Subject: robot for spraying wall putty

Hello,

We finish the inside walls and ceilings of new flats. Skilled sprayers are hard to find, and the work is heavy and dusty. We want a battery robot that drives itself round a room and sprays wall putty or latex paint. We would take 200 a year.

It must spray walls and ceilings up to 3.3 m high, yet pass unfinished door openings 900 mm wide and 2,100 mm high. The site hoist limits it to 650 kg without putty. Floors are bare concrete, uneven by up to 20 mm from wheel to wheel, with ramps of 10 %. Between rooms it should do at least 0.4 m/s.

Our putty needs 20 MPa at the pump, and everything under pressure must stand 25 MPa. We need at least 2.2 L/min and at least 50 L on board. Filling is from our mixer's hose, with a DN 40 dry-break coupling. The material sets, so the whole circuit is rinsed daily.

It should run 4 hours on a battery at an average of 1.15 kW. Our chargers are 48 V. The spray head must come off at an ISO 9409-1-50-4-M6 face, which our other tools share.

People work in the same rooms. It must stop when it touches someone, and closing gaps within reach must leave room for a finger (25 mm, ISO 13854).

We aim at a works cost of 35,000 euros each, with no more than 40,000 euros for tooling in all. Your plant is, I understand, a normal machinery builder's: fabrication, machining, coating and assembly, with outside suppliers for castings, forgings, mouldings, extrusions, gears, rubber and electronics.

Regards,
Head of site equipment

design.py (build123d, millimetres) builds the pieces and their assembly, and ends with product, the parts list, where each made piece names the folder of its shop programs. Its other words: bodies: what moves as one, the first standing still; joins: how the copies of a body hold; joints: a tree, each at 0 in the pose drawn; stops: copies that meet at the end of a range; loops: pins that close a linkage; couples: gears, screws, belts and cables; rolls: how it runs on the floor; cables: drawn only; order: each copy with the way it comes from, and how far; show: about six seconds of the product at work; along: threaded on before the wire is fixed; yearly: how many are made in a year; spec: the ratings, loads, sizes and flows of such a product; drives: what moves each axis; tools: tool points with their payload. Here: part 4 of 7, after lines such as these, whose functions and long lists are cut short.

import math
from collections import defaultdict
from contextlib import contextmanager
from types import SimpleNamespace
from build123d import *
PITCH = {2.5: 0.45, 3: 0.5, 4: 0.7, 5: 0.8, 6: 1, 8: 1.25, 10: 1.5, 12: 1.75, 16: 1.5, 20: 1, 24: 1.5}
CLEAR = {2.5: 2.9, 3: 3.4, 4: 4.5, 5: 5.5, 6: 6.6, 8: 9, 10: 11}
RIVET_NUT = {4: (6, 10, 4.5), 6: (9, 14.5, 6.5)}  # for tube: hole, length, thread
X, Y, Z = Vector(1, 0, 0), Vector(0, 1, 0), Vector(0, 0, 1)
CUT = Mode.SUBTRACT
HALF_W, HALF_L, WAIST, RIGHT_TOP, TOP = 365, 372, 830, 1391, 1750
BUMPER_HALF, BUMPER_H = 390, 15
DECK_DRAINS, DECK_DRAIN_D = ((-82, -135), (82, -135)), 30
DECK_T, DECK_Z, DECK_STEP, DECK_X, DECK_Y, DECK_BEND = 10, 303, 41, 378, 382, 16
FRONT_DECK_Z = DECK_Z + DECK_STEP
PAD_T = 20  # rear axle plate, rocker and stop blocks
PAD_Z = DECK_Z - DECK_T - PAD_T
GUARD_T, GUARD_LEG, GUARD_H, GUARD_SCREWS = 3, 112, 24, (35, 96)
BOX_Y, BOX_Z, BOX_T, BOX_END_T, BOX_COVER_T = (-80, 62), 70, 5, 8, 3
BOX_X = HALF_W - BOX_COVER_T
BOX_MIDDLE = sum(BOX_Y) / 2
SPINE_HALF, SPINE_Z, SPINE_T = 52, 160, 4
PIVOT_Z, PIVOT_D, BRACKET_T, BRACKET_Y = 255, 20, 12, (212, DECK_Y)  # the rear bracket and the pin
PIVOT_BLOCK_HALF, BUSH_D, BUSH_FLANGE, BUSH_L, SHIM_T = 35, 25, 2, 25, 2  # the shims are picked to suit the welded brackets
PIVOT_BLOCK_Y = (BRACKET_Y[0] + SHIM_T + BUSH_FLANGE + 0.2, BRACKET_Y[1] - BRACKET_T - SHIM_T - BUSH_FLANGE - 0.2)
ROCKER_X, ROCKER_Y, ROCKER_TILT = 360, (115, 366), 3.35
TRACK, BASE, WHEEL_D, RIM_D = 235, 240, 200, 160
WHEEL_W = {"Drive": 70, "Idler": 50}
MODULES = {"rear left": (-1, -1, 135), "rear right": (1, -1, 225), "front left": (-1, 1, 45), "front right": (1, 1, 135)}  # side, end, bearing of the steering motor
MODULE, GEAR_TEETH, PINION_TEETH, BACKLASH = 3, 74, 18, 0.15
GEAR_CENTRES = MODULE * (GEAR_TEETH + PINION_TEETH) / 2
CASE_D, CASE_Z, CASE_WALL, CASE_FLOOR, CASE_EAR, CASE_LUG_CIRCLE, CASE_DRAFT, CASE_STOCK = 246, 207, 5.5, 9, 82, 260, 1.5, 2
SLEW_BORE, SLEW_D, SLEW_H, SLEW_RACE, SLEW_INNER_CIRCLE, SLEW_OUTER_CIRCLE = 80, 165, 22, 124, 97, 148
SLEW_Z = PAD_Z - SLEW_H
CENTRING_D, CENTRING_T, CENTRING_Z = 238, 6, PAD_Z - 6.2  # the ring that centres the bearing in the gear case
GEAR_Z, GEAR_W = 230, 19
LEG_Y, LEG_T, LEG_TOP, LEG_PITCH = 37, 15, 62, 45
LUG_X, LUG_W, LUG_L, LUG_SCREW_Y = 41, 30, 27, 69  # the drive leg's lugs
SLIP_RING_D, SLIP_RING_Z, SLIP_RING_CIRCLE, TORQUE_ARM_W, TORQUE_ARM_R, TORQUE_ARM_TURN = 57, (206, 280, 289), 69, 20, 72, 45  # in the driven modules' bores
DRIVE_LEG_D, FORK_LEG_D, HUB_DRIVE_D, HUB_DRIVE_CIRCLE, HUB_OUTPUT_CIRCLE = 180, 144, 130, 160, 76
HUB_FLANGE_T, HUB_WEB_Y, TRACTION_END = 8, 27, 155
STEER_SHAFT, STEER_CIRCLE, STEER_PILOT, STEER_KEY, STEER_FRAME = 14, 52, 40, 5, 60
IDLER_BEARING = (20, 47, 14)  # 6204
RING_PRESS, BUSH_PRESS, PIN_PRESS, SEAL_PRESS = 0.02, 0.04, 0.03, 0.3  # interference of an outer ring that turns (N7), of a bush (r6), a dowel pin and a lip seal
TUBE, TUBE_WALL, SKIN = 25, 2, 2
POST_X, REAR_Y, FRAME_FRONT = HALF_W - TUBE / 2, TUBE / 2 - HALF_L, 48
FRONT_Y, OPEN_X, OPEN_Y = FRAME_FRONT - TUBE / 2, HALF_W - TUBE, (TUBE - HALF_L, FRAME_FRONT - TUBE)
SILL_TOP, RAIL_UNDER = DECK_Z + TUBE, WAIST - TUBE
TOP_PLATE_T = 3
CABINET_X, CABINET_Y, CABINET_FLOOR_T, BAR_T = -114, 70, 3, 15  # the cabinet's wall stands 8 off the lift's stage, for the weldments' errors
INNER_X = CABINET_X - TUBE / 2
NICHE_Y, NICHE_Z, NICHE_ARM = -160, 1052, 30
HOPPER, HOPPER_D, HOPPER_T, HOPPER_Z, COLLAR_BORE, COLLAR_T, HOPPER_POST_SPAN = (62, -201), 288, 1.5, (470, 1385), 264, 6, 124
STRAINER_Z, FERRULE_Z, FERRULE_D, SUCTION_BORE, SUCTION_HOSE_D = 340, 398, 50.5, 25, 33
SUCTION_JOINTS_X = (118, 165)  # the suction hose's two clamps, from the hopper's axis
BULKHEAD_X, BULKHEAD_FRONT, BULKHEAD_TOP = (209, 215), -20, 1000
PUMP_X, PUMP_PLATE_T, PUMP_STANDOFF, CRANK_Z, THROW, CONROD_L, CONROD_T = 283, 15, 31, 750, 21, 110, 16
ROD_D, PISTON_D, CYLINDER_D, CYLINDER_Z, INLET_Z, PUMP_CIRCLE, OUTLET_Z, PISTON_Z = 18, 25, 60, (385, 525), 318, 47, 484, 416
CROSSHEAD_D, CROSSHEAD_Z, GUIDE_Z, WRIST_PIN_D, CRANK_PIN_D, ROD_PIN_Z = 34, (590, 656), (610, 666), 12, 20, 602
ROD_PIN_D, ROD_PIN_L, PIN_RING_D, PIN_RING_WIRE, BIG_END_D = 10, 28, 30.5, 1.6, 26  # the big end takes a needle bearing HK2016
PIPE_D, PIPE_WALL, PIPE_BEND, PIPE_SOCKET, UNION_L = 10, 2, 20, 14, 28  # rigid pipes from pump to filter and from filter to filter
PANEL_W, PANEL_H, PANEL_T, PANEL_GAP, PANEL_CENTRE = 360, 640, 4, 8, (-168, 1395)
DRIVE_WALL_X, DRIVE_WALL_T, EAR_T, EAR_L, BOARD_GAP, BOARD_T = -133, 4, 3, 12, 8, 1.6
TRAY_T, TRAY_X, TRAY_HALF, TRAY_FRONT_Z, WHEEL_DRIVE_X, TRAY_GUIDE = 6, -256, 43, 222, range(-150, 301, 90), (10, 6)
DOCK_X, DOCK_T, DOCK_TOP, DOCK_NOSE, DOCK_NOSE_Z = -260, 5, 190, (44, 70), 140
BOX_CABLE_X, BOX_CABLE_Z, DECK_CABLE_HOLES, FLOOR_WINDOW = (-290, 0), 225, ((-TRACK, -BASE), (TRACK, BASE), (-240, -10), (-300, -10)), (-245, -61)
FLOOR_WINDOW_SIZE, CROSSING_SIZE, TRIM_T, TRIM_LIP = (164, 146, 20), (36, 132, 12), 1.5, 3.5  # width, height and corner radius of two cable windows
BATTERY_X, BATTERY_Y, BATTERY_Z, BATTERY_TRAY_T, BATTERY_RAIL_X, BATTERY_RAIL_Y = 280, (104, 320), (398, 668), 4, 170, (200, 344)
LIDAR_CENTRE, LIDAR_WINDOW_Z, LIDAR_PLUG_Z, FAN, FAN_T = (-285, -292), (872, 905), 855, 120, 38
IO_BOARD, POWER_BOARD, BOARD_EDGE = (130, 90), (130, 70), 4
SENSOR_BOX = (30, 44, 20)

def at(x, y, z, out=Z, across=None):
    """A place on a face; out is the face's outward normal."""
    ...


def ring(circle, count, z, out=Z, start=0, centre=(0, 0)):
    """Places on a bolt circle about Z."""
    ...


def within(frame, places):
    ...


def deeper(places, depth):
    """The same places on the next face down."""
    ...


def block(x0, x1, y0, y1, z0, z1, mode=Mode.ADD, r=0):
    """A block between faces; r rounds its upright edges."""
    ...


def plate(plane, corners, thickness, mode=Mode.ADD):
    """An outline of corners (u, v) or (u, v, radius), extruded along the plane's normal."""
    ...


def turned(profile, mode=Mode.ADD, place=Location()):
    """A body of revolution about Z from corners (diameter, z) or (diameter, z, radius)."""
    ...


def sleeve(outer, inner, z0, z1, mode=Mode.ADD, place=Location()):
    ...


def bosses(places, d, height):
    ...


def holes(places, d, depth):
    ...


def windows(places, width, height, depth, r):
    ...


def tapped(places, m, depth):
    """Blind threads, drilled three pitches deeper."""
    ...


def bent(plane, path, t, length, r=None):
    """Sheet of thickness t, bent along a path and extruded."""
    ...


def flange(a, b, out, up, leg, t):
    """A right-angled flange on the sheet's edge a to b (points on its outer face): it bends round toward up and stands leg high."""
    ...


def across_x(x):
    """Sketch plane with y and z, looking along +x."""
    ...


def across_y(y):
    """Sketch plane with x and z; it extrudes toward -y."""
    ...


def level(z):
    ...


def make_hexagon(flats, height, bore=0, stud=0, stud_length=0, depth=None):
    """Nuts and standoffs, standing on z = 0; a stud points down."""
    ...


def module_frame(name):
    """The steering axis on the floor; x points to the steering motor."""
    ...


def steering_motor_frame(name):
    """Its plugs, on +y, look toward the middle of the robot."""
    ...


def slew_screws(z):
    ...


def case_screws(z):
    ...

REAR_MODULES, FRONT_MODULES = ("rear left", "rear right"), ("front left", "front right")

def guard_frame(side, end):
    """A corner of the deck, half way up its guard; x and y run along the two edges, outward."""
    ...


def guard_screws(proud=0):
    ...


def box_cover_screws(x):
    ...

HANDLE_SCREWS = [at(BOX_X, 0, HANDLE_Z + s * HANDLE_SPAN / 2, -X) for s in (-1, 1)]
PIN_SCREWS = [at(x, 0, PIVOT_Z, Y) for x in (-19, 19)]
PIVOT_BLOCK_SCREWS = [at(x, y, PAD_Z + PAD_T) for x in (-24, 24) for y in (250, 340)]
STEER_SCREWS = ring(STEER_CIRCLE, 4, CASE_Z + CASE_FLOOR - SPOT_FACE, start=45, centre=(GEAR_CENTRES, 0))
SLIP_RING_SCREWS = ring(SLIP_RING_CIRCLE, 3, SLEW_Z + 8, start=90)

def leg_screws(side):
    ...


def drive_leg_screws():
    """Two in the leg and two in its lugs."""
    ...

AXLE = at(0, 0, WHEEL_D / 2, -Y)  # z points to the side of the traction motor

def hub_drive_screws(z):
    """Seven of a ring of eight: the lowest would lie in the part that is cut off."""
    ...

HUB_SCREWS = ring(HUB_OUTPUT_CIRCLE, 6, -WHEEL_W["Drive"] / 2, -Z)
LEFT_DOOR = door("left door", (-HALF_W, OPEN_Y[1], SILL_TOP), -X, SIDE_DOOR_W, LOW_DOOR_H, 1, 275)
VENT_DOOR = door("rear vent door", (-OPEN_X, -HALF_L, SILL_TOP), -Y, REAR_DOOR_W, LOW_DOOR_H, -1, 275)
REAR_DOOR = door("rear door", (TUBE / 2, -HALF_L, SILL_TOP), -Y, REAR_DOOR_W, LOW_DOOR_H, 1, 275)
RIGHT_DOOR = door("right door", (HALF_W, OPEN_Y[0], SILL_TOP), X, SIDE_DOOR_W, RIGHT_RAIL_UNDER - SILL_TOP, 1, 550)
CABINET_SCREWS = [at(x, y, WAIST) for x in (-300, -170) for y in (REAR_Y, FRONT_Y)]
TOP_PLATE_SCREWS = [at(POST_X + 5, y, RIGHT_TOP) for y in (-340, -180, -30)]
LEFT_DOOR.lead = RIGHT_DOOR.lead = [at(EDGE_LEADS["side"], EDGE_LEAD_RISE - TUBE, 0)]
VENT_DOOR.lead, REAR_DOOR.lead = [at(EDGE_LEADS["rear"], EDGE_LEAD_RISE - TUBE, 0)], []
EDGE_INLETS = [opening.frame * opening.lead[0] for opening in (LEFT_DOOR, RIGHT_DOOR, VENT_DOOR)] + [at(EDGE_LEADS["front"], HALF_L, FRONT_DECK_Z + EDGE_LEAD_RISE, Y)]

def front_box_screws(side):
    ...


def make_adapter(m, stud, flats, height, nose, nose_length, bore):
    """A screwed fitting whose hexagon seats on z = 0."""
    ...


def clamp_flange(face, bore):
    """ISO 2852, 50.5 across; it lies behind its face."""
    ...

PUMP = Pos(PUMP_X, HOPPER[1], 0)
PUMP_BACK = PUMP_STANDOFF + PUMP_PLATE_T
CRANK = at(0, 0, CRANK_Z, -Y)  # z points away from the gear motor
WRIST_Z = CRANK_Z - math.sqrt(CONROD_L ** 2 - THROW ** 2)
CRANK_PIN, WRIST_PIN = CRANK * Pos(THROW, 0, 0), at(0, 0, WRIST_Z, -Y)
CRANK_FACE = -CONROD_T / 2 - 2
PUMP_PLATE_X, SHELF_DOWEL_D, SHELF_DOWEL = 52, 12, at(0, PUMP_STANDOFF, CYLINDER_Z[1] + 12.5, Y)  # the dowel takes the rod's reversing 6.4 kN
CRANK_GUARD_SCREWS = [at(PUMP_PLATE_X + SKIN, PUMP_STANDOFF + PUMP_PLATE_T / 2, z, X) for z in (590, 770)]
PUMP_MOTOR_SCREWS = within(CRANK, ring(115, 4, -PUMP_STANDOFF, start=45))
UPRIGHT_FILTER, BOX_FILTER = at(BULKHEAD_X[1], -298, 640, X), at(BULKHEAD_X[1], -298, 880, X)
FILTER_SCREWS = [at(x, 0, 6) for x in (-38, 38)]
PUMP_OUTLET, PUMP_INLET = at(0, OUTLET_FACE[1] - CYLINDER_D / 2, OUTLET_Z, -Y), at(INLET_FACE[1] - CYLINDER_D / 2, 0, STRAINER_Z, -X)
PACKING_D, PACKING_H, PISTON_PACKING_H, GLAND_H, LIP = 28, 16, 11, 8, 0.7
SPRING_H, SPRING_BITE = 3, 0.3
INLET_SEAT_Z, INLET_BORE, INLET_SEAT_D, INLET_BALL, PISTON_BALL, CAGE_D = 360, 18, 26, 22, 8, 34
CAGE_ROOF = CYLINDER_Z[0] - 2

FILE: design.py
def make_suction_nipple():
    """Its clamp face parts sideways from the suction hose."""
    face = PUMP_X + PUMP_INLET.position.X - HOPPER[0] - SUCTION_JOINTS_X[1] - 0.5
    with BuildPart() as nipple:
        add(make_adapter(24, 9.5, 30, 14, 28, face - 14, INLET_BORE))
        clamp_flange(Pos(0, 0, face), INLET_BORE)
        turned([(0, face - 8), (INLET_BORE, face - 8), (SUCTION_BORE, face), (0, face)], CUT)
    return nipple.part


def make_ball_cage():
    """Guides and stops the inlet ball; five flutes let the putty pass. A slip fit: the flange's screws clamp it under the cylinder, and it is hooked out by a flute."""
    top, d = CYLINDER_Z[0] + 0.03, CAGE_D - 0.15
    with BuildPart() as cage:
        turned([(0, top), (d, top), (d, INLET_SEAT_Z + 0.5), (d - 1, INLET_SEAT_Z), (INLET_BALL + 0.3, INLET_SEAT_Z), (INLET_BALL + 0.3, CAGE_ROOF), (0, CAGE_ROOF)])
        holes(ring(23, 5, top), 8, top - INLET_SEAT_Z)
    return cage.part


def make_ball(d):
    with BuildPart() as ball:
        Sphere(d / 2)
    return ball.part


def make_o_ring(bore, cord):
    with BuildPart() as seal:
        Torus((bore + cord) / 2, cord / 2)
    return seal.part


PISTON_CHAMBER = 27


def make_piston_valve():
    """Its flange backs the packing."""
    with BuildPart() as valve:
        add(make_adapter(12, 10, 21, 6, 0, 0, 6))
        sleeve(PISTON_D - 0.4, 6, 0, 2.5)
    return valve.part


def make_piston_rod():
    collar, top = PISTON_Z + PISTON_PACKING_H + SPRING_H, ROD_PIN_Z + 12
    with BuildPart() as rod:
        turned([(0, PISTON_Z), (ROD_D - 1, PISTON_Z), (ROD_D, PISTON_Z + 0.5), (ROD_D, collar), (PISTON_D - 0.4, collar), (PISTON_D - 0.4, collar + 5), (ROD_D, collar + 5), (ROD_D, top - 2), (ROD_D - 2, top), (0, top)])
        holes([at(0, 0, PISTON_Z, -Z)], 12, 12)
        holes([at(0, 0, PISTON_Z, -Z)], 10.2, PISTON_CHAMBER)
        holes([at(ROD_D / 2, 0, PISTON_Z + PISTON_CHAMBER - 4, X)], 6, ROD_D)
        holes([at(ROD_D / 2, 0, ROD_PIN_Z, X)], ROD_PIN_D, ROD_D)
    return rod.part


def crosshead_blank():
    low, top = CROSSHEAD_Z
    d = CROSSHEAD_D - 0.08
    with BuildPart() as head:
        turned([(ROD_D + 1, low), (d - 2, low), (d, low + 1), (d, top - 1), (d - 2, top), (0, top), (0, ROD_PIN_Z + 13), (ROD_D + 0.1, ROD_PIN_Z + 13), (ROD_D + 0.1, low + 0.5)])
    return head.part


PIN_RING_GROOVE = PIN_RING_D, ROD_PIN_Z - PIN_RING_WIRE / 2 - 0.1, ROD_PIN_Z + PIN_RING_WIRE / 2 + 0.1  # diameter, from, to


def make_crosshead():
    d = CROSSHEAD_D
    with BuildPart() as head:
        add(crosshead_blank())
        sleeve(d, *PIN_RING_GROOVE, CUT)
        block(-20, 20, -CONROD_T / 2 - 0.25, CONROD_T / 2 + 0.25, WRIST_Z - 16, CROSSHEAD_Z[1], CUT)
        holes([WRIST_PIN * at(0, 0, d / 2)], WRIST_PIN_D - PIN_PRESS, d)
        holes([at(d / 2, 0, ROD_PIN_Z, X)], ROD_PIN_D, d)
    return head.part


def make_pin_ring():
    """A wire ring over both ends of the rod pin; its gap lies between them."""
    with BuildPart() as wire:
        with BuildSketch(Plane.YZ):
            with Locations(((PIN_RING_D + PIN_RING_WIRE) / 2, 0)):
                Circle(PIN_RING_WIRE / 2)
        revolve(axis=Axis.Z, revolution_arc=345)
    return wire.part


GREASE_NIPPLE = at(0, CONROD_L + 21, 0, Y)


def make_connecting_rod():
    """The small end lies on the origin, the big end on +y."""
    with BuildPart() as rod:
        with BuildSketch(level(-CONROD_T / 2)) as outline:
            Circle(12)
            with Locations((0, CONROD_L)):
                Circle(21)
            with Locations((0, CONROD_L / 2)):
                Rectangle(15, CONROD_L)
            fillet([v for v in outline.vertices() if abs(abs(v.X) - 7.5) < 0.01], 10)
        extrude(outline.sketch, CONROD_T)
        holes([at(0, 0, CONROD_T / 2)], WRIST_PIN_D + 3, CONROD_T)
        holes([at(0, CONROD_L, CONROD_T / 2)], BIG_END_D, CONROD_T)
        holes([GREASE_NIPPLE], 6, 10)
    return rod.part


def make_big_end_bearing():
    with BuildPart() as bearing:
        sleeve(BIG_END_D + BUSH_PRESS, CRANK_PIN_D + 0.03, 0, CONROD_T)
        holes([at(0, CRANK_PIN_D, CONROD_T / 2, Y)], 3, CRANK_PIN_D)
    return bearing.part


def make_crank_guard():
    """Covers the crank, the rod and the crosshead from the door's side and from above."""
    left, right, front, low, top = BULKHEAD_X[1] - PUMP_X + 2, PUMP_PLATE_X + SKIN, -30, CYLINDER_Z[1] + 28, CRANK_Z + 58
    with BuildPart() as guard:
        bent(level(low), [(left, front), (right, front), (right, PUMP_BACK)], SKIN, top - low)
        flange((left, front, top), (right - 4 * SKIN, front, top), Z, Y, PUMP_STANDOFF - front - 2, SKIN)
        holes(CRANK_GUARD_SCREWS, CLEAR[4], SKIN)
    return guard.part


CRANK_BACK, CRANK_END, CRANK_SINK, CRANK_PILOT, PILOT_DEPTH = 2 - PUMP_STANDOFF, CONROD_T / 2 + 0.3, 11, 31.5, 4


def crank_disc(face, pilot=CRANK_PILOT):
    with BuildPart() as disc:
        turned([(0, face), (80, face), (80, CRANK_BACK + 1), (78, CRANK_BACK), (CRANK_PILOT + 1, CRANK_BACK), (pilot, CRANK_BACK + (CRANK_PILOT + 1 - pilot) / 2), (pilot, CRANK_BACK + PILOT_DEPTH), (0, CRANK_BACK + PILOT_DEPTH)])
    return disc.part


def make_crank():
    """In the crank's frame. Disc and pin are one piece; the pin is case-hardened and ground for the needle bearing."""
    d = CRANK_PIN_D - 0.01
    with BuildPart() as crank:
        add(crank_disc(CRANK_FACE))
        turned([(0, CRANK_FACE), (CRANK_PIN_D + 6, CRANK_FACE), (CRANK_PIN_D + 6, -CRANK_END), (d, -CRANK_END), (d, CRANK_END - 0.3), (d - 0.6, CRANK_END), (0, CRANK_END)], place=Pos(THROW, 0, 0))
        tapped([at(THROW, 0, CRANK_END)], 6, 12)
        holes(crank_screws(CRANK_FACE), 14, CRANK_SINK)
        holes(crank_screws(CRANK_FACE), CLEAR[8], CRANK_FACE - CRANK_BACK)
    return crank.part


def crank_screws(z):
    return [Rot(0, 0, a) * at(25, 0, z) for a in (90, 150, 210, 270)]


def make_pump_motor():
    """Bevel gearbox behind the pump plate, with the motor standing on it."""
    front = PUMP_BACK + 105
    with BuildPart() as motor:
        block(-53, 53, PUMP_BACK, front, CRANK_Z - 55, CRANK_Z + 60)
        block(-48, 48, PUMP_BACK + 5, front - 4, CRANK_Z + 60, CRANK_Z + 270, r=12)
        block(-16, 16, front - 4, front + 10, CRANK_Z + 200, CRANK_Z + 250, r=3)  # plugs
        bosses([CRANK * at(0, 0, -PUMP_BACK)], 80, 12)
        holes([CRANK * at(0, 0, 12 - PUMP_BACK)], 64.2, 40)
        holes(deeper(PUMP_MOTOR_SCREWS, PUMP_PLATE_T), 8, 16)
    return motor.part


def make_pump_motor_flange():
    face = 2 - PUMP_STANDOFF
    with BuildPart() as output:
        turned([(0, face + 3), (31.46, face + 3), (31.46, face), (64, face), (64, -PUMP_BACK - 27.9), (0, -PUMP_BACK - 27.9)])
        holes(crank_screws(face), 8, 16)
    return output.part


FILTER_AXIS = 28  # from the bulkhead
FILTER_OUTLET, FILTER_INLET = at(18, 30, FILTER_AXIS, Vector(1, 1, 0).normalized()), at(18, -30, FILTER_AXIS, Vector(1, -1, 0).normalized())
FILTER_FOOT = at(0, -58, FILTER_AXIS, -Y)
FILTER_PORTS = {"sensor": at(0, 30, FILTER_AXIS + 25), "valve": at(0, -30, FILTER_AXIS + 25)}
PIPE_ENDS = [(port * Pos(0, 0, UNION_L - PIPE_SOCKET)).position for port in (PUMP * PUMP_OUTLET, UPRIGHT_FILTER * FILTER_FOOT, UPRIGHT_FILTER * FILTER_OUTLET, BOX_FILTER * FILTER_INLET)]
PUMP_PIPE = [PIPE_ENDS[0], Vector(PUMP_X, PIPE_ENDS[1].Y, OUTLET_Z), Vector(PIPE_ENDS[1].X, PIPE_ENDS[1].Y, OUTLET_Z + PUMP_X - PIPE_ENDS[1].X), PIPE_ENDS[1]]
FILTER_PIPE = [PIPE_ENDS[2], *[(port * Pos(0, 0, UNION_L + 18)).position for port in (UPRIGHT_FILTER * FILTER_OUTLET, BOX_FILTER * FILTER_INLET)], PIPE_ENDS[3]]


def make_pipe(corners):
    with BuildPart() as pipe:
        with BuildLine() as path:
            FilletPolyline(*corners, radius=PIPE_BEND)
        with BuildSketch(Plane(corners[0], z_dir=corners[1] - corners[0])):
            Circle(PIPE_D / 2)
            Circle(PIPE_D / 2 - PIPE_WALL, mode=CUT)
        sweep(path=path.line)
    return pipe.part


def pipe_port(place):
    """A cutting-ring port with its nut."""
    bosses([place], 17, UNION_L)
    holes([place * Pos(0, 0, UNION_L)], PIPE_D, PIPE_SOCKET)


def make_pipe_union():
    with BuildPart() as union:
        add(make_adapter(12, 8, 17, 10, 0, 0, 0))
        pipe_port(Location())
        holes([at(0, 0, UNION_L)], PIPE_D - 2 * PIPE_WALL, UNION_L + 8)
    return union.part


def make_upright_filter():
    """The second filter: manifold with side ports, and the bowl above it."""
    upright = at(0, 0, FILTER_AXIS, Y)
    with BuildPart() as body:
        block(-46, 46, -15, 15, 0, 6, r=4)
        block(-25, 25, -60, 60, 0, FILTER_AXIS + 25)
        turned([(0, -60), (48, -60), (48, 60), (54, 60), (54, 125, 3), (0, 125)], place=upright)
        bosses([at(25, -36, FILTER_AXIS, X)], 17, 14)
        pipe_port(FILTER_FOOT)
        pipe_port(FILTER_OUTLET)
        holes(FILTER_SCREWS, CLEAR[6], 6)
        holes(list(FILTER_PORTS.values()), 12, 10)
    return body.part


def make_box_filter():
    """The third filter: a block with the inlet at a slant below and the outlet above."""
    with BuildPart() as body:
        block(-46, 46, -15, 15, 0, 6, r=4)
        block(-30, 30, -45, 45, 0, 62, r=4)
        bosses([at(0, 45, FILTER_AXIS, Y)], 17, 16)
        pipe_port(FILTER_INLET)
        turned([(0, 62), (26, 62), (26, 84), (34, 84), (34, 90), (0, 90)], place=Pos(0, 20, 0))
        holes(FILTER_SCREWS, CLEAR[6], 6)
    return body.part


def make_screw_in_device(d, length):
    with BuildPart() as device:
        add(make_hexagon(22, 8, stud=12, stud_length=9))
        bosses([at(0, 0, 8)], d, length)
    return device.part


# ================================================================ Electrics

# name: (width, height, depth), sold as, grams, finish
DEVICES = {
    "Computer": ((190, 120, 60), "fanless industrial computer 12 V 35 W with two CAN ports and Ethernet", 2100, "#2c2e33 paint"),
    "Router": ((90, 100, 35), "industrial wireless router 12 V 6 W with four Ethernet ports", 350, "#36507a paint"),
    "Inertial unit": ((40, 40, 20), "inertial measuring unit 12 V 0.5 W, CAN", 60, "#c8501e paint"),
    "Safety relay": ((45, 90, 90), "two-channel safety relay 24 V 2 W for stop buttons or 8.2 kOhm safety edges, 15 ms, with monitored manual or automatic reset, 3 NO of 8 A", 230, "#e8c820 plastic"),
    "Converter 24 V": ((120, 100, 50), "DC-DC converter 48 V to 24 V, 15 A", 800, "aluminium"),
    "Converter 12 V": ((70, 90, 40), "DC-DC converter 24 V to 12 V, 8 A", 300, "aluminium"),
    "Contactor": ((60, 60, 70), "DC contactor 80 V 150 A, coil 24 V 4 W, with mirror contact", 430, "#202022 plastic"),
    "Precharge unit": ((60, 24, 30), "precharge resistor 22 ohms 50 W with a delay relay 24 V", 110, "aluminium"),
    "Main fuse": ((56, 80, 35), "fuse 125 A 80 V DC in a covered holder with a 20 A branch", 180, "#b8b8b0 plastic"),
    "Terminal block": ((110, 50, 45), "covered two-pole distribution block 125 A with fused ways", 380, "#8a8a8c plastic"),
    "Arm controller": ((220, 130, 70), "arm controller 48 V 25 A with brake chopper and two-channel stop input, CAN", 2900, "#2c2e33 paint"),
    "Lift drive": ((90, 130, 55), "servo drive 48 V 20 A, 60 A peak, CAN, with a 24 V input for its brake and sensor outputs, and safe torque off", 750, "#33363c paint"),
    "Pump drive": ((120, 130, 60), "servo drive 48 V 40 A, 80 A peak, CAN, with safe torque off", 1150, "#33363c paint"),
    "Traction drive": ((80, 58, 110), "servo drive 48 V 20 A, 50 A peak, CAN, with brake output and safe torque off", 700, "#33363c paint"),
    "Steering drive": ((80, 58, 110), "servo drive 48 V 6 A, 15 A peak, CAN, with safe torque off", 480, "#33363c paint"),
    "Junction box": ((100, 70, 45), "sealed CAN input and output module 24 V, 10 ways, with a separate actuator supply for its 5 A motor output and its valve output", 420, "#3a3a3c plastic"),
    "Valve driver": ((40, 30, 20), "peak-and-hold solenoid driver 48 V 2 A, CAN, potted", 45, "#202022 plastic"),
    "Height sensor": (SENSOR_BOX, "laser distance sensor 24 V, 0.1 to 4 m, with its window on top", 60, "#9a9a9c plastic"),
}
PANEL_FACE = CABINET_X - SKIN - PANEL_GAP - PANEL_T
PANEL = at(PANEL_FACE, *PANEL_CENTRE, -X, -Y)
PANEL_DEVICES = [("Computer", -70, 225), ("Router", 115, 225), ("Safety relay", -145, -65), ("Converter 24 V", -35, -65), ("Converter 12 V", 80, -65), ("Inertial unit", 152, -65),
                 ("Main fuse", -140, -230), ("Contactor", -60, -230), ("Contactor", 20, -230), ("Terminal block", 120, -230), ("Precharge unit", -5, -153)]
PANEL_POSTS = [at(u * (PANEL_W / 2 - 14), v * (PANEL_H / 2 - 14), 0) for u in (-1, 1) for v in (-1, 0.05, 1)]
BOARDS = {"IO board": (IO_BOARD, Pos(-85, 80, BOARD_GAP)), "Power board": (POWER_BOARD, Pos(85, 80, BOARD_GAP))}
SOCKETS = {"IO board": {"supply": (-48, -36), "rear lamp": (-22, -36), "front lamp": (-2, -36), "light bar": (18, -36), "speaker": (38, -36), "bus": (-40, 36), "buttons": (30, 36)},
           "Power board": {"supply": (-45, -24), "board": (-50, 24), "relay": (-30, 24), "actuators": (-10, 24), "fans": (10, 24), "junction": (30, 24), "converter": (50, 24)}}
DRIVE_WALL = at(DRIVE_WALL_X, 0, 0, -X, -Y)
WALL_DEVICES = [("Arm controller", 170, 710), ("Lift drive", 95, 545), ("Pump drive", 240, 545), ("Safety relay", 315, 710)]
FANS, FAN_SCREWS, CROSSING = [Pos(u, 392, 0) for u in (110, 250)], [at(u, v, FAN_T) for u in (-52.5, 52.5) for v in (-52.5, 52.5)], at(-1, 586, 0)
WHEEL_DRIVES = [("Traction drive" if k < 2 else "Steering drive", at(x, BOX_MIDDLE, BOX_Z + BOX_T + TRAY_T)) for k, x in enumerate(WHEEL_DRIVE_X)]
JUNCTION = at(BULKHEAD_X[1], -215, 940, X)
LIDAR, LIDAR_SCREWS = at(*LIDAR_CENTRE, WAIST + CABINET_FLOOR_T), [at(x, 0, 6) for x in (-44, 44)]
LIDAR_NUTS = deeper(within(LIDAR, LIDAR_SCREWS), 6)
FRONT_LIDAR, FRONT_LIDAR_HOLE = at(305, 306, WAIST, Z, -X), at(305, 225, WAIST)  # on the front box; its plug looks to the rear
FRONT_LIDAR_NUTS = deeper(within(FRONT_LIDAR, LIDAR_SCREWS), 6)
LIDAR_HOLE, SPINE_HOLE = at(LIDAR.position.X, NICHE_Y, LIDAR_PLUG_Z, Y), at(SPINE_HALF, -290, BOX_CABLE_Z, X)
BATTERY_SCREWS = [at(x, BATTERY_Y[1] + 14, BATTERY_Z[0] + 5) for x in (-BATTERY_RAIL_X, BATTERY_RAIL_X)]
BATTERY_PLUG = at(-215, 270, BATTERY_Z[1] + 22)


def ears(size):
    return [at(0, side * (size[1] + EAR_L) / 2, 0) for side in (-1, 1)]


def device_holes(frame, devices, t):
    holes([frame * Pos(u, v, 0) * ear for name, u, v in devices for ear in ears(DEVICES[name][0])], 4, t)


def make_device(name):
    """A cased unit with two ears, a row of sockets on its face, and cooling grooves if it is large."""
    w, h, d = size = DEVICES[name][0]
    with BuildPart() as device:
        block(-w / 2, w / 2, -h / 2, h / 2, 0, d - 4, r=2)
        block(2 - w / 2, w / 2 - 2, -7, 7, d - 4, d)
        block(-8, 8, -h / 2 - EAR_L, h / 2 + EAR_L, 0, EAR_T, r=2)
        holes(deeper(ears(size), -EAR_T), CLEAR[4], EAR_T)
        if h >= 100:
            windows([Pos(0, side * v, d - 4) for side in (-1, 1) for v in range(16, h // 2 - 5, 10)], w - 16, 5, 6, 1)
    return device.part


def board_holes(size, z=0):
    return [at(u * (size[0] / 2 - BOARD_EDGE), v * (size[1] / 2 - BOARD_EDGE), z) for u in (-1, 1) for v in (-1, 1)]


def make_board(size):
    with BuildPart() as board:
        block(-size[0] / 2, size[0] / 2, -size[1] / 2, size[1] / 2, 0, BOARD_T)
        holes(board_holes(size, BOARD_T), 3.2, BOARD_T)
    return board.part


def make_mounting_plate():
    with BuildPart() as panel:
        block(-PANEL_W / 2, PANEL_W / 2, -PANEL_H / 2, PANEL_H / 2, -PANEL_T, 0, r=5)
        holes(PANEL_POSTS, CLEAR[5], PANEL_T)
        device_holes(Location(), PANEL_DEVICES, PANEL_T)
        holes([place * hole for size, place in BOARDS.values() for hole in board_holes(size, -BOARD_GAP)], 3, PANEL_T)
    return panel.part


def make_drive_bulkhead():
    with BuildPart() as wall:
        plate(across_x(DRIVE_WALL_X), [(OPEN_Y[0], DECK_Z), (OPEN_Y[1], DECK_Z), (OPEN_Y[1], RAIL_UNDER), (OPEN_Y[0], RAIL_UNDER)], DRIVE_WALL_T)
        device_holes(DRIVE_WALL, WALL_DEVICES, DRIVE_WALL_T)
        holes(within(DRIVE_WALL, FANS), FAN - 6, DRIVE_WALL_T)
        holes([DRIVE_WALL * fan * place for fan in FANS for place in deeper(FAN_SCREWS, FAN_T)], 4, DRIVE_WALL_T)
        windows([DRIVE_WALL * CROSSING], *CROSSING_SIZE[:2], DRIVE_WALL_T, CROSSING_SIZE[2])
    return wall.part


def make_fan():
    with BuildPart() as fan:
        block(-FAN / 2, FAN / 2, -FAN / 2, FAN / 2, 0, FAN_T, r=6)
        sleeve(FAN - 6, 44, 0, FAN_T, CUT)
        with BuildSketch(level(FAN_T - 2)) as guard:
            for d in (62, 80, 98)[::-1]:
                Circle(d / 2 + 1)
                Circle(d / 2 - 1, mode=CUT)
            Rectangle(FAN - 4, 4)
            Rectangle(4, FAN - 4)
        extrude(guard.sketch, 2)
        holes(FAN_SCREWS, CLEAR[4], FAN_T)
    return fan.part


TRAY_Z = BOX_Z + BOX_T
DOCK = at(DOCK_X, BOX_MIDDLE, DOCK_NOSE_Z, X)
DOCK_SCREWS, DOCK_PLUG_SCREWS = [DOCK * at(u, v, -DOCK_T - 4, -Z) for u in (-36, 36) for v in (-40, 40)], [at(TRAY_X + 48, BOX_MIDDLE + y, TRAY_Z + TRAY_T + EAR_T) for y in (-20, 20)]


def make_drive_tray():
    """A drawer: its upturned end is screwed to the right cover and its handle."""
    with BuildPart() as tray:
        bent(across_y(BOX_MIDDLE + TRAY_HALF), [(TRAY_X, TRAY_Z), (BOX_X, TRAY_Z), (BOX_X, TRAY_FRONT_Z)], TRAY_T, 2 * TRAY_HALF, 1.5 * TRAY_T)
        fillet(tray.edges().filter_by(Axis.Z).group_by(Axis.X)[0], 5)
        holes([place * ear for name, place in WHEEL_DRIVES for ear in ears(DEVICES[name][0])] + deeper(DOCK_PLUG_SCREWS, EAR_T), 4, TRAY_T)
        holes(deeper(within(Pos(0, BOX_MIDDLE, 0), HANDLE_SCREWS), -TRAY_T), CLEAR[4], TRAY_T)
    return tray.part


def make_tray_guide():
    with BuildPart() as guide:
        block(TRAY_X, BOX_X - BOX_END_T - 4, -TRAY_GUIDE[0] / 2, TRAY_GUIDE[0] / 2, TRAY_Z, TRAY_Z + TRAY_GUIDE[1])
    return guide.part


def make_docking_plate():
    rear, front, top = BOX_MIDDLE - TRAY_HALF - 2, BOX_MIDDLE + TRAY_HALF + 2, DOCK_TOP + 10
    with BuildPart() as piece:
        plate(across_x(DOCK_X - DOCK_T), [(rear, TRAY_Z), (front, TRAY_Z), (front, top, 5), (rear, top, 5)], DOCK_T)
        windows([DOCK], DOCK_NOSE[0] + 6, DOCK_NOSE[1] + 6, DOCK_T, 5)
        holes(deeper(DOCK_SCREWS, 4), 4, DOCK_T)
    return piece.part


def make_docking_socket():
    """Behind the docking plate; the cables enter its hood from above."""
    face = DOCK_X - DOCK_T
    with BuildPart() as socket:
        block(face - 4, face, BOX_MIDDLE - 42, BOX_MIDDLE + 42, DOCK_NOSE_Z - 50, DOCK_TOP)
        block(face - 54, face - 4, BOX_MIDDLE - 30, BOX_MIDDLE + 30, DOCK_NOSE_Z - 45, DOCK_TOP, r=3)
        windows(deeper([DOCK], DOCK_T), DOCK_NOSE[0] + 0.6, DOCK_NOSE[1] + 0.6, 20.5, 3)
        holes(DOCK_SCREWS, CLEAR[4], 4)
    return socket.part


def make_docking_plug():
    low = TRAY_Z + TRAY_T
    with BuildPart() as plug:
        block(TRAY_X, TRAY_X + 40, BOX_MIDDLE - 30, BOX_MIDDLE + 30, low, DOCK_TOP)
        block(TRAY_X + 40, TRAY_X + 56, BOX_MIDDLE - 30, BOX_MIDDLE + 30, low, low + EAR_T)
        with BuildSketch(Plane(DOCK).offset(TRAY_X - DOCK_X)):
            RectangleRounded(*DOCK_NOSE, 3)
        extrude(amount=DOCK_X - DOCK_T - 20 - TRAY_X)
        holes(DOCK_PLUG_SCREWS, CLEAR[4], EAR_T)
    return plug.part


def make_lidar():
    top = LIDAR_WINDOW_Z[0] - LIDAR.position.Z
    with BuildPart() as body:
        block(-36, 36, -36, 36, 0, top, r=10)
        block(-52, 52, -10, 10, 0, 6, r=4)
        bosses([at(0, 36, LIDAR_PLUG_Z - LIDAR.position.Z, Y)], 14, 14)
        holes(LIDAR_SCREWS, CLEAR[4], 6)
    return body.part


def make_lidar_window():
    low, top = (z - LIDAR.position.Z for z in LIDAR_WINDOW_Z)
    with BuildPart() as optics:
        turned([(0, low), (70, low), (62, top, 5), (0, top)])
    return optics.part


def make_battery_rail():
    height = BATTERY_Z[0] - BATTERY_TRAY_T - FRONT_DECK_Z
    with BuildPart() as rail:
        block(-8, 8, *BATTERY_RAIL_Y, FRONT_DECK_Z, FRONT_DECK_Z + height)
        tapped([at(0, BATTERY_Y[1] + 14, FRONT_DECK_Z + height)], 8, 14)
    return rail.part


def make_battery_tray():
    t, half, low, rear = BATTERY_TRAY_T, BATTERY_X + 1, BATTERY_Z[0] - BATTERY_TRAY_T, BATTERY_Y[0]
    with BuildPart() as tray:
        block(-half - 4, half + 4, rear + t, BATTERY_RAIL_Y[1], low, low + t)
        for side in (-1, 1):
            flange((side * (half + 4), rear + t, low), (side * (half + 4), BATTERY_RAIL_Y[1], low), side * X, Z, 35, t)
        holes(deeper(BATTERY_SCREWS, 5), CLEAR[8], t)
    return tray.part


def make_battery():
    low, top = BATTERY_Z
    with BuildPart() as pack:
        block(-BATTERY_X, BATTERY_X, *BATTERY_Y, low, top, r=8)
        for side in (-1, 1):
            block(side * BATTERY_RAIL_X - 20, side * BATTERY_RAIL_X + 20, BATTERY_Y[1] - 5, BATTERY_Y[1] + 25, low, low + 5, r=4)
            bent(across_x(side * 130 - 8), [(170, top), (170, top + 26), (280, top + 26), (280, top)], 8, 16, 4)  # carrying handles
        block(-250, -180, 255, 285, top, top + 22, r=3)  # plug
        holes(BATTERY_SCREWS, CLEAR[8], 5)
    return pack.part


def make_thumb_screw(m, length):
    with BuildPart() as screw:
        turned([(0, -length), (m, -length), (m, 0), (2 * m, 0), (2 * m, 1.5 * m), (3 * m, 1.5 * m), (3 * m, 2.25 * m, 1), (0, 2.25 * m)])
    return screw.part


# ================================================================ Where each copy goes, what holds it, and in which order

PIECES, PLACES, BODIES = {}, defaultdict(list), {"chassis": []}
JOINS, JOINTS, COUPLES, LOOPS, DRIVES, STOPS, CABLES, ORDER = [], [], [], [], [], [], [], []
STEPS = [ORDER]
PAINT, WHITE, PALE, DARK = "#d2d2d0 paint", "#f0f0f2 paint", "#d6d6e4 paint", "#77777a paint"
STEEL, SHEET, STAINLESS, ALUMINIUM, CAST = "mild steel S235", "steel DC01", "stainless steel 304", "aluminium 6061-T6", "aluminium A356"


def made(material, finish, *names):
    for name in names:
        PIECES[name] = {"folder": name.lower().replace(" ", "_"), "material": material, "finish": finish}


def bought(name, sold_as, material=None, finish=None, grams=None, threads=None):
    given = {"bought": sold_as, "material": material, "finish": finish, "grams": grams, "threads": threads}
    PIECES[name] = {key: value for key, value in given.items() if value}


def thread(places, m, depth, male=False):
    """The threads of a bought part, from each place into the metal."""
    return [{"male": male, "d": m, "pitch": PITCH[m], "from": spot(p), "to": spot(p, 0, 0, -depth)} for p in places]


def pipe_thread(place, size, depth, male=False):
    return [{"male": male, "d": size[0], "pitch": size[1], "from": spot(place), "to": spot(place, 0, 0, -depth)}]


def spot(place, x=0, y=0, z=0):
    return [round(v, 3) for v in (place * Pos(x, y, z)).position]


def way(place, direction=Z):
    return [round(v, 5) for v in (place * Pos(direction)).position - place.position]


def put(name, place=Location(), body="chassis"):
    PLACES[name].append(place)
    BODIES.setdefault(body, []).append(copy := f"{name}-{len(PLACES[name])}")
    return copy


def step(copies, source, travel):
    STEPS[-1].append({"put": [copies] if isinstance(copies, str) else list(copies), "from": list(source), "travel": travel})


def fit(name, place, source, travel, body="chassis", **joined):
    """One copy, put in from source; joined names the copies that it is welded, glued or pressed to."""
    step(copy := put(name, place, body), source, travel)
    for how, others in joined.items():
        JOINS.extend([copy, other, how] for other in ([others] if isinstance(others, str) else others))
    return copy


def screws(kind, m, length, places, body="chassis", travel=None, singly=False):
    """Every screw is set with medium thread locker."""
    name = f"{kind} screw M{m}x{length}"
    bought(name, {"Cap": "ISO4762", "Button": "ISO7380", "Countersunk": "ISO10642"}[kind] + f" M{m}x{length}")
    batches = defaultdict(list)
    for k, place in enumerate(places):
        batches[k * singly, tuple(way(place))].append(put(name, place, body))
    for (_, source), batch in batches.items():
        step(batch, source, travel or length + 2)


def clinch_nuts(m, places, t, sheet, body="chassis"):
    """Pressed into the back of a sheet; places lie on its face."""
    bought(f"Clinch nut M{m}", f"CLINCH M{m}")
    for place in places:
        fit(f"Clinch nut M{m}", place * at(0, 0, -t, -Z), way(place, -Z), 4, body, press=sheet)


def rivet_nuts(m, places, tube):
    _, length, threaded = RIVET_NUT[m]
    bought(f"Rivet nut M{m}", f"blind rivet nut M{m}, reduced head, sheet 0.5-3, steel", "steel", "zinc steel", round(m ** 3 / 55, 1), thread([Pos(0, 0, threaded - length)], m, threaded))
    for place in places:
        fit(f"Rivet nut M{m}", place, way(place), length + 2, crimp=tube)


def by_way_of(*moves):
    """The last step comes in along several straight moves, listed from its place outward."""
    STEPS[-1][-1] = {"put": STEPS[-1][-1]["put"], "path": [list(move) for move in moves]}


@contextmanager
def group(name, source=None, travel=None):
    """Steps that are done aside, on the bench; the group then goes in as one."""
    STEPS.append([])
    yield
    steps = STEPS.pop()
    STEPS[-1].append({"group": name, "steps": steps})
    step("@" + name, source, travel)


def joint(name, kind, on, place, span=None, **more):
    JOINTS.append({"name": name, "type": kind, "on": on, "moves": name, "at": spot(place), "axis": way(place), **({"range": span} if span else {}), **more})


def ball_bearing(size, place, source, travel, shaft, housing):
    """Both rings of a bearing; shaft and housing are their bodies."""
    for part in ("inner", "outer"):
        bought(f"Bearing {size} {part} ring", f"BEARING {size}")
    rings = put(f"Bearing {size} inner ring", place, shaft), put(f"Bearing {size} outer ring", place, housing)
    step(rings, source, travel)
    return rings


def copies(name, piece):
    return [place * piece for place in PLACES[name]]


# ---------------------------------------------------------------- Chassis and wheels
made(STEEL, PAINT, "Deck", "Rear axle plate", "Drain tube", "Stop block", "Corner guard", "Drive box wall", "Drive box floor", "Drive box end", "Drive box cover", "Tray guide", "Docking plate", "Spine", "Spine end", "Pivot bracket", "Rocker", "Pivot block")
made("steel C45", "zinc steel", "Pivot pin", "Idler axle")
made("steel C45", "blackened steel", "Ring gear", "Pinion")
made(STEEL, PALE, "Turntable", "Drive turntable", "Drive leg", "Leg lug", "Fork leg", "Drive hub")
made(ALUMINIUM, "aluminium", "Idler hub", "Centring ring")
made(CAST, PALE, "Gear case")
for name, size, grams in (("Side bumper", "24 x 15, 790 long", 230), ("End bumper", "17 x 15, 732 long", 150)):
    bought(name, f"pressure-sensitive safety edge {size}, ISO 13856-2, trips at 50 N and 2 mm, with a four-core lead", "rubber EPDM", "#303032 rubber", grams)
bought("Lead sleeve", "cable sleeve 7 x 4.5 x 25", "rubber CR", "black rubber", 0.7)
bought("Bow handle", "bow handle 76, M4", "aluminium", "aluminium", 25, thread(deeper(HANDLE_SCREWS, BOX_COVER_T), 4, 10))
bought("Pivot bush", "flanged sintered bronze bush 20 x 25 x 25", "sintered bronze", "bronze", 35)
bought("Pivot shim", "shim rings DIN 988 20 x 28, a stack of 2 mm", "steel", "steel", 5)
bought("Steering seal", "lip seal 190 x 204 x 8", "rubber NBR", "black rubber", 45)
bought("Axle spacer", "spacer sleeve 20 x 26 x 12", "steel", "zinc steel", 20)
bought("Pinion key", "parallel key DIN 6885 A 5 x 5 x 16", "steel C45", "steel", 3)
bought("Pinion washer", "shaft end washer 5.5 x 22 x 2", "steel", "zinc steel", 6)
for kind, grams in (("Drive", 1500), ("Idler", 1050)):
    bought(f"{kind} tyre", f"polyurethane tyre 200 x {WHEEL_W[kind]} x 160 on a steel band", "polyurethane on steel", "#dcdce8 plastic", grams)
SLEWING, STEERING = "crossed roller slewing bearing 80 x 165 x 22 with six holes a ring, static 50.9 kN", "servo gear motor 48 V 200 W with planetary gearbox 40 to 1, 23 N m at its shaft, absolute encoder"
TRACTION = "wheel hub servo gear motor 48 V 750 W with planetary gearbox 50 to 1, 105 N m at its flange, encoder, brake, mounting flange cut flat 75 mm from its axis"
bought("Slewing bearing outer ring", SLEWING, "bearing steel", "ground steel", 1479, thread(slew_screws(PAD_Z), 8, SLEW_H))
bought("Slewing bearing inner ring", SLEWING, "bearing steel", "ground steel", 1121)
bought("Steering motor", STEERING, "steel and aluminium", PALE, 2300, thread(ring(STEER_CIRCLE, 4, CASE_Z, start=45), 5, 10))
bought("Steering motor shaft", STEERING, "steel", "steel", 150, thread([at(0, 0, GEAR_Z + GEAR_W + 0.5)], 5, 14))
bought("Hub drive", TRACTION, "steel and aluminium", PALE, 9500)
bought("Hub drive output", TRACTION, "steel", "steel", 1600, thread(ring(HUB_OUTPUT_CIRCLE, 6, -HUB_WEB_Y, -Z), 8, 16))
SLIP_RING = "flanged capsule slip ring 57 x 83 with torque arm, 4 x 30 A (60 A peak) and 8 x 2 A for encoder and brake, IP65"
bought("Slip ring drum", SLIP_RING, "aluminium", "#2a2a2c paint", 330)
bought("Slip ring shaft", SLIP_RING, "steel", "steel", 170)
BOX_ENDS = [Pos(0, BOX_MIDDLE, 0) * Rot(0, 0, turn) for turn in (0, 180)]

def weld_chassis():
    """MIG fillet welds, stitched in a fixture; the weldment is powder coated as one."""
    deck = fit("Deck", Location(), Z, 20)
    axle = fit("Rear axle plate", Location(), -Z, 30, weld=deck)
    for x, y in DECK_DRAINS:
        fit("Drain tube", Pos(x, y, 0), Z, 50, weld=[deck, axle])
    for side in (-1, 1):
        fit("Stop block", guard_frame(side, 1), -Z, 70, weld=deck)
    for y in BRACKET_Y:
        fit("Pivot bracket", Pos(0, y, 0), -Z, 110, weld=deck)
    walls = [fit("Drive box wall", Pos(0, y, 0), -Z, 230, weld=deck) for y in (BOX_Y[0], BOX_Y[1] - BOX_T)]
    with group("drive box floor", -Z, 140):
        floor = fit("Drive box floor", Location(), Z, 20, weld=walls)
        for side in (-1, 1):
            fit("Tray guide", Pos(0, BOX_MIDDLE + side * (TRAY_HALF + 0.5 + TRAY_GUIDE[0] / 2), 0), Z, 20, weld=floor)
        fit("Docking plate", Location(), Z, 20, weld=floor)
    for end in BOX_ENDS:
        fit("Drive box end", end, way(end, X), 40, weld=walls)
    spine = fit("Spine", Location(), -Z, 210, weld=[axle, walls[0]])
    fit("Spine end", Location(), -Y, 30, weld=spine)
    return deck


def wheel_module(name, carrier):
    side, end, bearing = MODULES[name]
    case, driven = module_frame(name), side == end
    fork = Pos(side * TRACK, end * BASE, 0) * Rot(0, 0, 180 * (end > 0))
    steer, wheel, pinion, axle = f"steer {name}", f"wheel {name}", f"pinion {name}", fork * AXLE
    outward, inward = way(axle), way(axle, -Z)
    mesh = (bearing - 180 * (end > 0)) * GEAR_TEETH / PINION_TEETH + 180 + 180 / PINION_TEETH
    motor = case * Pos(GEAR_CENTRES, 0, 0)
    with group(f"module {name}", -Z, 300):
        fit("Drive turntable" if driven else "Turntable", fork, Z, 20, steer)
        if driven:
            with group(f"leg {name}", -Z, 30):
                leg = fit("Drive leg", fork, Z, 20, steer)
                for x in (-LUG_X, LUG_X):
                    fit("Leg lug", fork * Pos(x, 0, 0), outward, 20, steer, weld=leg)
            screws("Countersunk", 8, 45, within(fork, drive_leg_screws()), steer)
            step(drive := [put("Hub drive", axle, steer), put("Hub drive output", axle, wheel)], outward, 120)
            screws("Button", 6, 20, within(axle, hub_drive_screws(LEG_Y + LEG_T + HUB_FLANGE_T)), steer)
            with group(wheel, inward, 140):
                fit("Drive tyre", axle, outward, 80, wheel, glue=fit("Drive hub", axle, outward, 20, wheel))
            screws("Cap", 8, 20, within(axle, HUB_SCREWS), wheel)
            DRIVES.append({"joint": wheel, "by": drive, "rated": 105, "peak": 250, "speed": 290, "brake": True})
        else:
            for place in (fork, fork * Rot(0, 0, 180)):
                fit("Fork leg", place, -Z, 30, steer)
                screws("Countersunk", 8, 35, within(place, leg_screws(-1)), steer)
            with group(wheel, -Z, 200):
                hub = fit("Idler hub", axle, outward, 20, wheel)
                fit("Idler tyre", axle, outward, 60, wheel, glue=hub)
                fit("Idler axle", axle, outward, 70, steer)
                for place in (axle, axle * Rot(180, 0, 0)):
                    _, outer = ball_bearing(6204, place * Pos(0, 0, WHEEL_W["Idler"] / 2 - IDLER_BEARING[2]), way(place), 40, steer, wheel)
                    JOINS.append([outer, hub, "press"])
                    fit("Axle spacer", place * Pos(0, 0, WHEEL_W["Idler"] / 2), way(place), 20, steer)
            screws("Button", 10, 30, within(axle, [at(0, 0, LEG_Y + LEG_T), at(0, 0, -LEG_Y - LEG_T, -Z)]), steer)
        with group(f"gear case {name}", Z, 60):
            fit("Steering seal", case * Pos(0, 0, CASE_Z), -Z, 20, carrier, press=fit("Gear case", case, Z, 20, carrier))
            step(servo := [put("Steering motor", steering_motor_frame(name), carrier), put("Steering motor shaft", motor * Rot(0, 0, mesh), pinion)], -Z, 60)
            screws("Cap", 5, 12, within(case, STEER_SCREWS), carrier)
            fit("Pinion key", motor * Rot(0, 0, mesh) * Pos(STEER_SHAFT / 2 - 3, 0, GEAR_Z + 1), way(motor * Rot(0, 0, mesh), X), 8, pinion, press=servo[1])
            small = fit("Pinion", motor * Rot(0, 0, mesh), Z, 50, pinion)
            fit("Pinion washer", motor * Pos(0, 0, GEAR_Z + GEAR_W + 1), Z, 30, pinion)
            screws("Cap", 5, 12, [motor * at(0, 0, GEAR_Z + GEAR_W + 3)], pinion)
        large = fit("Ring gear", fork, Z, 60, steer)
        step([put("Slewing bearing outer ring", case, carrier), put("Slewing bearing inner ring", fork, steer)], Z, 40)
        fit("Centring ring", case * Pos(0, 0, CENTRING_Z), Z, 20, carrier)
        screws("Cap", 6, 50, within(fork, ring(SLEW_INNER_CIRCLE, 6, PAD_Z - 7)), steer)
        if driven:
            step([put("Slip ring drum", fork, steer), put("Slip ring shaft", case * Rot(0, 0, TORQUE_ARM_TURN), carrier)], Z, 80)
            screws("Cap", 3, 12, within(fork, SLIP_RING_SCREWS), steer)
    grip = PAD_T + DECK_T * (end < 0)
    for kind, places in (("Cap", slew_screws), ("Countersunk", case_screws)):
        for place in within(case, places(PAD_Z + grip)):
            screws(kind, 8, grip + (10 if kind == "Cap" and end > 0 else 15), [place], carrier)
            if end < 0 and place.position.X > BULKHEAD_X[1]:  # in through the right door, under the pump plate
                by_way_of(Z * 80, X * 170)
            elif end < 0 and DRIVE_WALL_X - 15 < place.position.X < DRIVE_WALL_X:  # in through the left door, under the inner rail
                by_way_of(Z * 80, X * -250)
    # The front right hub motor swings the long way round its steering motor; that wheel works about -180, with 90 degrees to either side
    joint(steer, "hinge", carrier, fork * Pos(0, 0, SLEW_Z + SLEW_H / 2), [-272, 3] if name == "front right" else [-92, 92])
    joint(pinion, "hinge", carrier, motor * Pos(0, 0, CASE_Z))
    joint(wheel, "hinge", steer, at(side * TRACK, end * BASE, WHEEL_D / 2, Y))
    COUPLES.append({"follows": pinion, "drive": steer, "ratio": -GEAR_TEETH / PINION_TEETH, "between": [small, large]})
    DRIVES.append({"joint": steer, "by": servo, "rated": 90, "peak": 200, "speed": 90})


def fit_running_gear():
    for name in REAR_MODULES:
        wheel_module(name, "chassis")
    with group("front axle", -Z, 320):
        rocker = fit("Rocker", Location(), Z, 20, "rocker")
        with group("pivot", -Z, 50):
            seat = fit("Pivot block", Location(), Z, 20, "rocker")
            for y, out in zip(PIVOT_BLOCK_Y, (-Y, Y)):
                fit("Pivot bush", at(0, y, PIVOT_Z, out), out, 30, "rocker", press=seat)
        screws("Cap", 10, 35, PIVOT_BLOCK_SCREWS, "rocker")
        joint("rocker", "hinge", "chassis", at(0, sum(PIVOT_BLOCK_Y) / 2, PIVOT_Z, Y), [-ROCKER_TILT, ROCKER_TILT], holds_by="load")
        for name in FRONT_MODULES:
            wheel_module(name, "rocker")
    STOPS.extend({"joint": "rocker", "at": tilt, "between": [rocker, f"Stop block-{k}"]} for k, tilt in ((1, ROCKER_TILT), (2, -ROCKER_TILT)))
    for y in (BRACKET_Y[0], BRACKET_Y[1] - BRACKET_T - SHIM_T):
        fit("Pivot shim", at(0, y, PIVOT_Z, Y), -Z, 40)
    fit("Pivot pin", at(0, DECK_Y, PIVOT_Z, Y), Y, 200)
    screws("Cap", 5, 12, within(Pos(0, DECK_Y + 4.5, 0), PIN_SCREWS))


def fit_trim(deck):
    left = BOX_ENDS[1]
    with group("left box cover", -X, 60):
        fit("Drive box cover", left, -X, 20)
        fit("Bow handle", left, -X, 20)
        screws("Button", 4, 10, within(left, HANDLE_SCREWS))
    screws("Button", 5, 10, within(left, box_cover_screws(HALF_W)))
    for side in (-1, 1):
        for end in (-1, 1):
            fit("Corner guard", guard_frame(side, end), Vector(side, end, 0).normalized(), 40)
            screws("Button", 5, 10, within(guard_frame(side, end), guard_screws(GUARD_T)))
    for place, wall in zip(EDGE_INLETS, (LEFT_DOOR.sill, RIGHT_DOOR.sill, VENT_DOOR.sill, "Front box-1")):
        fit("Lead sleeve", place * Pos(0, 0, -TUBE), way(place), 30, glue=wall)
    for x, out in ((HALF_W + 1, X), (-BUMPER_HALF, -X)):
        fit("Side bumper", Pos(x, 0, 0), out, 40, glue=deck)
    for place, out in ((Pos(0, 0, FRONT_DECK_Z), Y), (Pos(0, 0, DECK_Z) * Rot(0, 0, 180), -Y)):
        fit("End bumper", place, out, 40, glue=deck)


# ---------------------------------------------------------------- Frame, cabinets and doors
made(STEEL, PAINT, "Short post", "Front post", "Rear tall post", "Front tall post", "Side sill", "Vent door sill", "Rear door sill", "Front sill", "Left rail", "Right rail", "Rear rail", "Inner rail", "Front rail",
     "Strike", "Cranked strike", "Left panel strip", "Right panel strip", "Cabinet lintel", "Cabinet sill", "Niche frame", "Top plate")
made(SHEET, PAINT, "Cabinet shell", "Cabinet roof", "Rear panel", "Front box", "Front box left side", "Front box right side", "Hood", "Left door", "Rear vent door", "Rear door", "Right door", "Tall door", "Front door")
made(STEEL, "zinc steel", "Pin block")
made(SHEET, DARK, "Door recess", "Rear recess")
made(SHEET, "#3a3a3c paint", "Niche wall", "Cabinet floor", "Well cover")
LATCH = "flush swing handle cam latch 28 x 125 with detent, cam to the left or the right"
bought("Latch case", LATCH, "zinc", "satin chrome", 110)
for hand in ("Left", "Right"):
    bought(f"{hand} latch lever", LATCH, "zinc", "satin chrome", 70)
bought("Frame hinge leaf", "cabinet butt hinge 46 x 50 with a stop at 120 degrees", "zinc", "grey steel", 40)
bought("Door hinge leaf", "cabinet butt hinge 46 x 50 with a stop at 120 degrees", "zinc", "grey steel", 35)
bought("Door pin", "ISO2338 6x36")
bought("Door washer", "nylon spacer 6.2 x 12 x 3", "PA6", "white plastic", 0.3)
bought("Signal lamp", "LED signal panel 118 x 118, 24 V 3 W, self-adhesive", "PC", "#62f5b0 plastic", 120)
bought("Light bar", "LED status bar 128 x 14, 24 V 1 W, self-adhesive", "PC", "#48e050 plastic", 10)
BUTTON_THREAD = [{"male": True, "d": 22, "pitch": 1, "from": [0, 0, 0], "to": [0, 0, -16]}]
bought("Start button", "lit push button 22 mm, 24 V, 1 NO, green", "PC", "#a8e0b4 plastic", 40, BUTTON_THREAD)
bought("Reset button", "lit push button 22 mm, 24 V, 2 NO, yellow", "PC", "#f4ee30 plastic", 40, BUTTON_THREAD)
bought("Halt button", "push button 22 mm, 24 V, 1 NC, red", "PC", "#d81420 plastic", 40, BUTTON_THREAD)
bought("Emergency stop button", "emergency stop mushroom 44 mm, twist release, 2 NC", "PC", "#c8202a plastic", 70, BUTTON_THREAD)
bought("Button nut", "locking ring M22 x 1", "PA6", "black plastic", 3, [{"male": False, "d": 22, "pitch": 1, "from": [0, 0, 0], "to": [0, 0, 6]}])
bought("Pressure gauge", "panel pressure gauge 40 mm, 0 to 40 MPa, back entry, with diaphragm seal, capillary and clip", "stainless steel", "#d8d8d8 paint", 90)
bought("Main switch", "rotary main switch 80 V 125 A DC with lever and detent", "PA6", "#8a8a8c plastic", 450)
bought("Main switch lever", "rotary main switch 80 V 125 A DC with lever and detent", "PA6", "#8a8a8c plastic", 90)
bought("Speaker", "voice alarm speaker 24 V 5 W", "ABS", "#3c3c3e plastic", 180)


def strike_for(opening, name, post):
    return fit(name, opening.frame * opening.latch * opening.to_strike, way(opening.frame * opening.to_strike, -X), 30, weld=post)


RIVETED = []  # the nuts that are set once the frame is coated


def weld_frame(deck):
    post = lambda name, x, y: fit(name, Pos(x, y, DECK_Z), Z, 30, weld=deck)
    corner, middle, inner = post("Short post", -POST_X, REAR_Y), post("Short post", 0, REAR_Y), post("Short post", INNER_X, FRONT_Y)
    front, tall, front_tall = post("Front post", -POST_X, FRONT_Y), post("Rear tall post", POST_X, REAR_Y), post("Front tall post", POST_X, FRONT_Y)
    for opening, name, hinge_post, latch_post in ((LEFT_DOOR, "Side sill", corner, front), (RIGHT_DOOR, "Side sill", front_tall, tall), (VENT_DOOR, "Vent door sill", corner, middle), (REAR_DOOR, "Rear door sill", tall, middle)):
        opening.sill = fit(name, opening.frame, way(opening.frame), 60, weld=[deck, hinge_post, latch_post])
        opening.strike, opening.post = strike_for(opening, "Strike", latch_post), hinge_post
    fit("Front sill", Location(), Z, 30, weld=[deck, front, inner])  # the drive bay's sills and bulkhead are welded watertight
    LEFT_DOOR.rail = fit("Left rail", Location(), Z, 30, weld=[corner, front])
    VENT_DOOR.rail = REAR_DOOR.rail = rear = fit("Rear rail", Location(), -Y, 40, weld=[middle, tall, LEFT_DOOR.rail])
    inner_rail = fit("Inner rail", Location(), Z, 30, weld=[inner, rear])
    front_rail = fit("Front rail", Location(), Z, 30, weld=[inner_rail, LEFT_DOOR.rail])
    RIGHT_DOOR.rail = fit("Right rail", Location(), Z, 30, weld=[tall, front_tall])
    fit("Right panel strip", Location(), -Y, 30, weld=tall)
    RIVETED.extend([(4, deeper(front_box_screws(-1), SKIN), front), (4, deeper(front_box_screws(1), SKIN), front_tall), (4, deeper(TOP_PLATE_SCREWS, TOP_PLATE_T), RIGHT_DOOR.rail),
                    (6, CABINET_SCREWS[::2], rear), (6, CABINET_SCREWS[1::2], front_rail)])
    return inner_rail, rear


def fit_controls(frame, names, places, body="chassis"):
    for name, place in zip(names, places):
        fit(name, frame * place, way(frame), 70, body)
        fit("Button nut", frame * place * Pos(0, 0, -SKIN - 6), way(frame, -Z), 60, body)


def pin_door_foot(opening):
    foot = opening.frame * opening.foot
    fit("Door pin", foot * Pos(0, 0, -TUBE), Z, 50, press=opening.sill)
    fit("Door washer", foot, Z, 20)
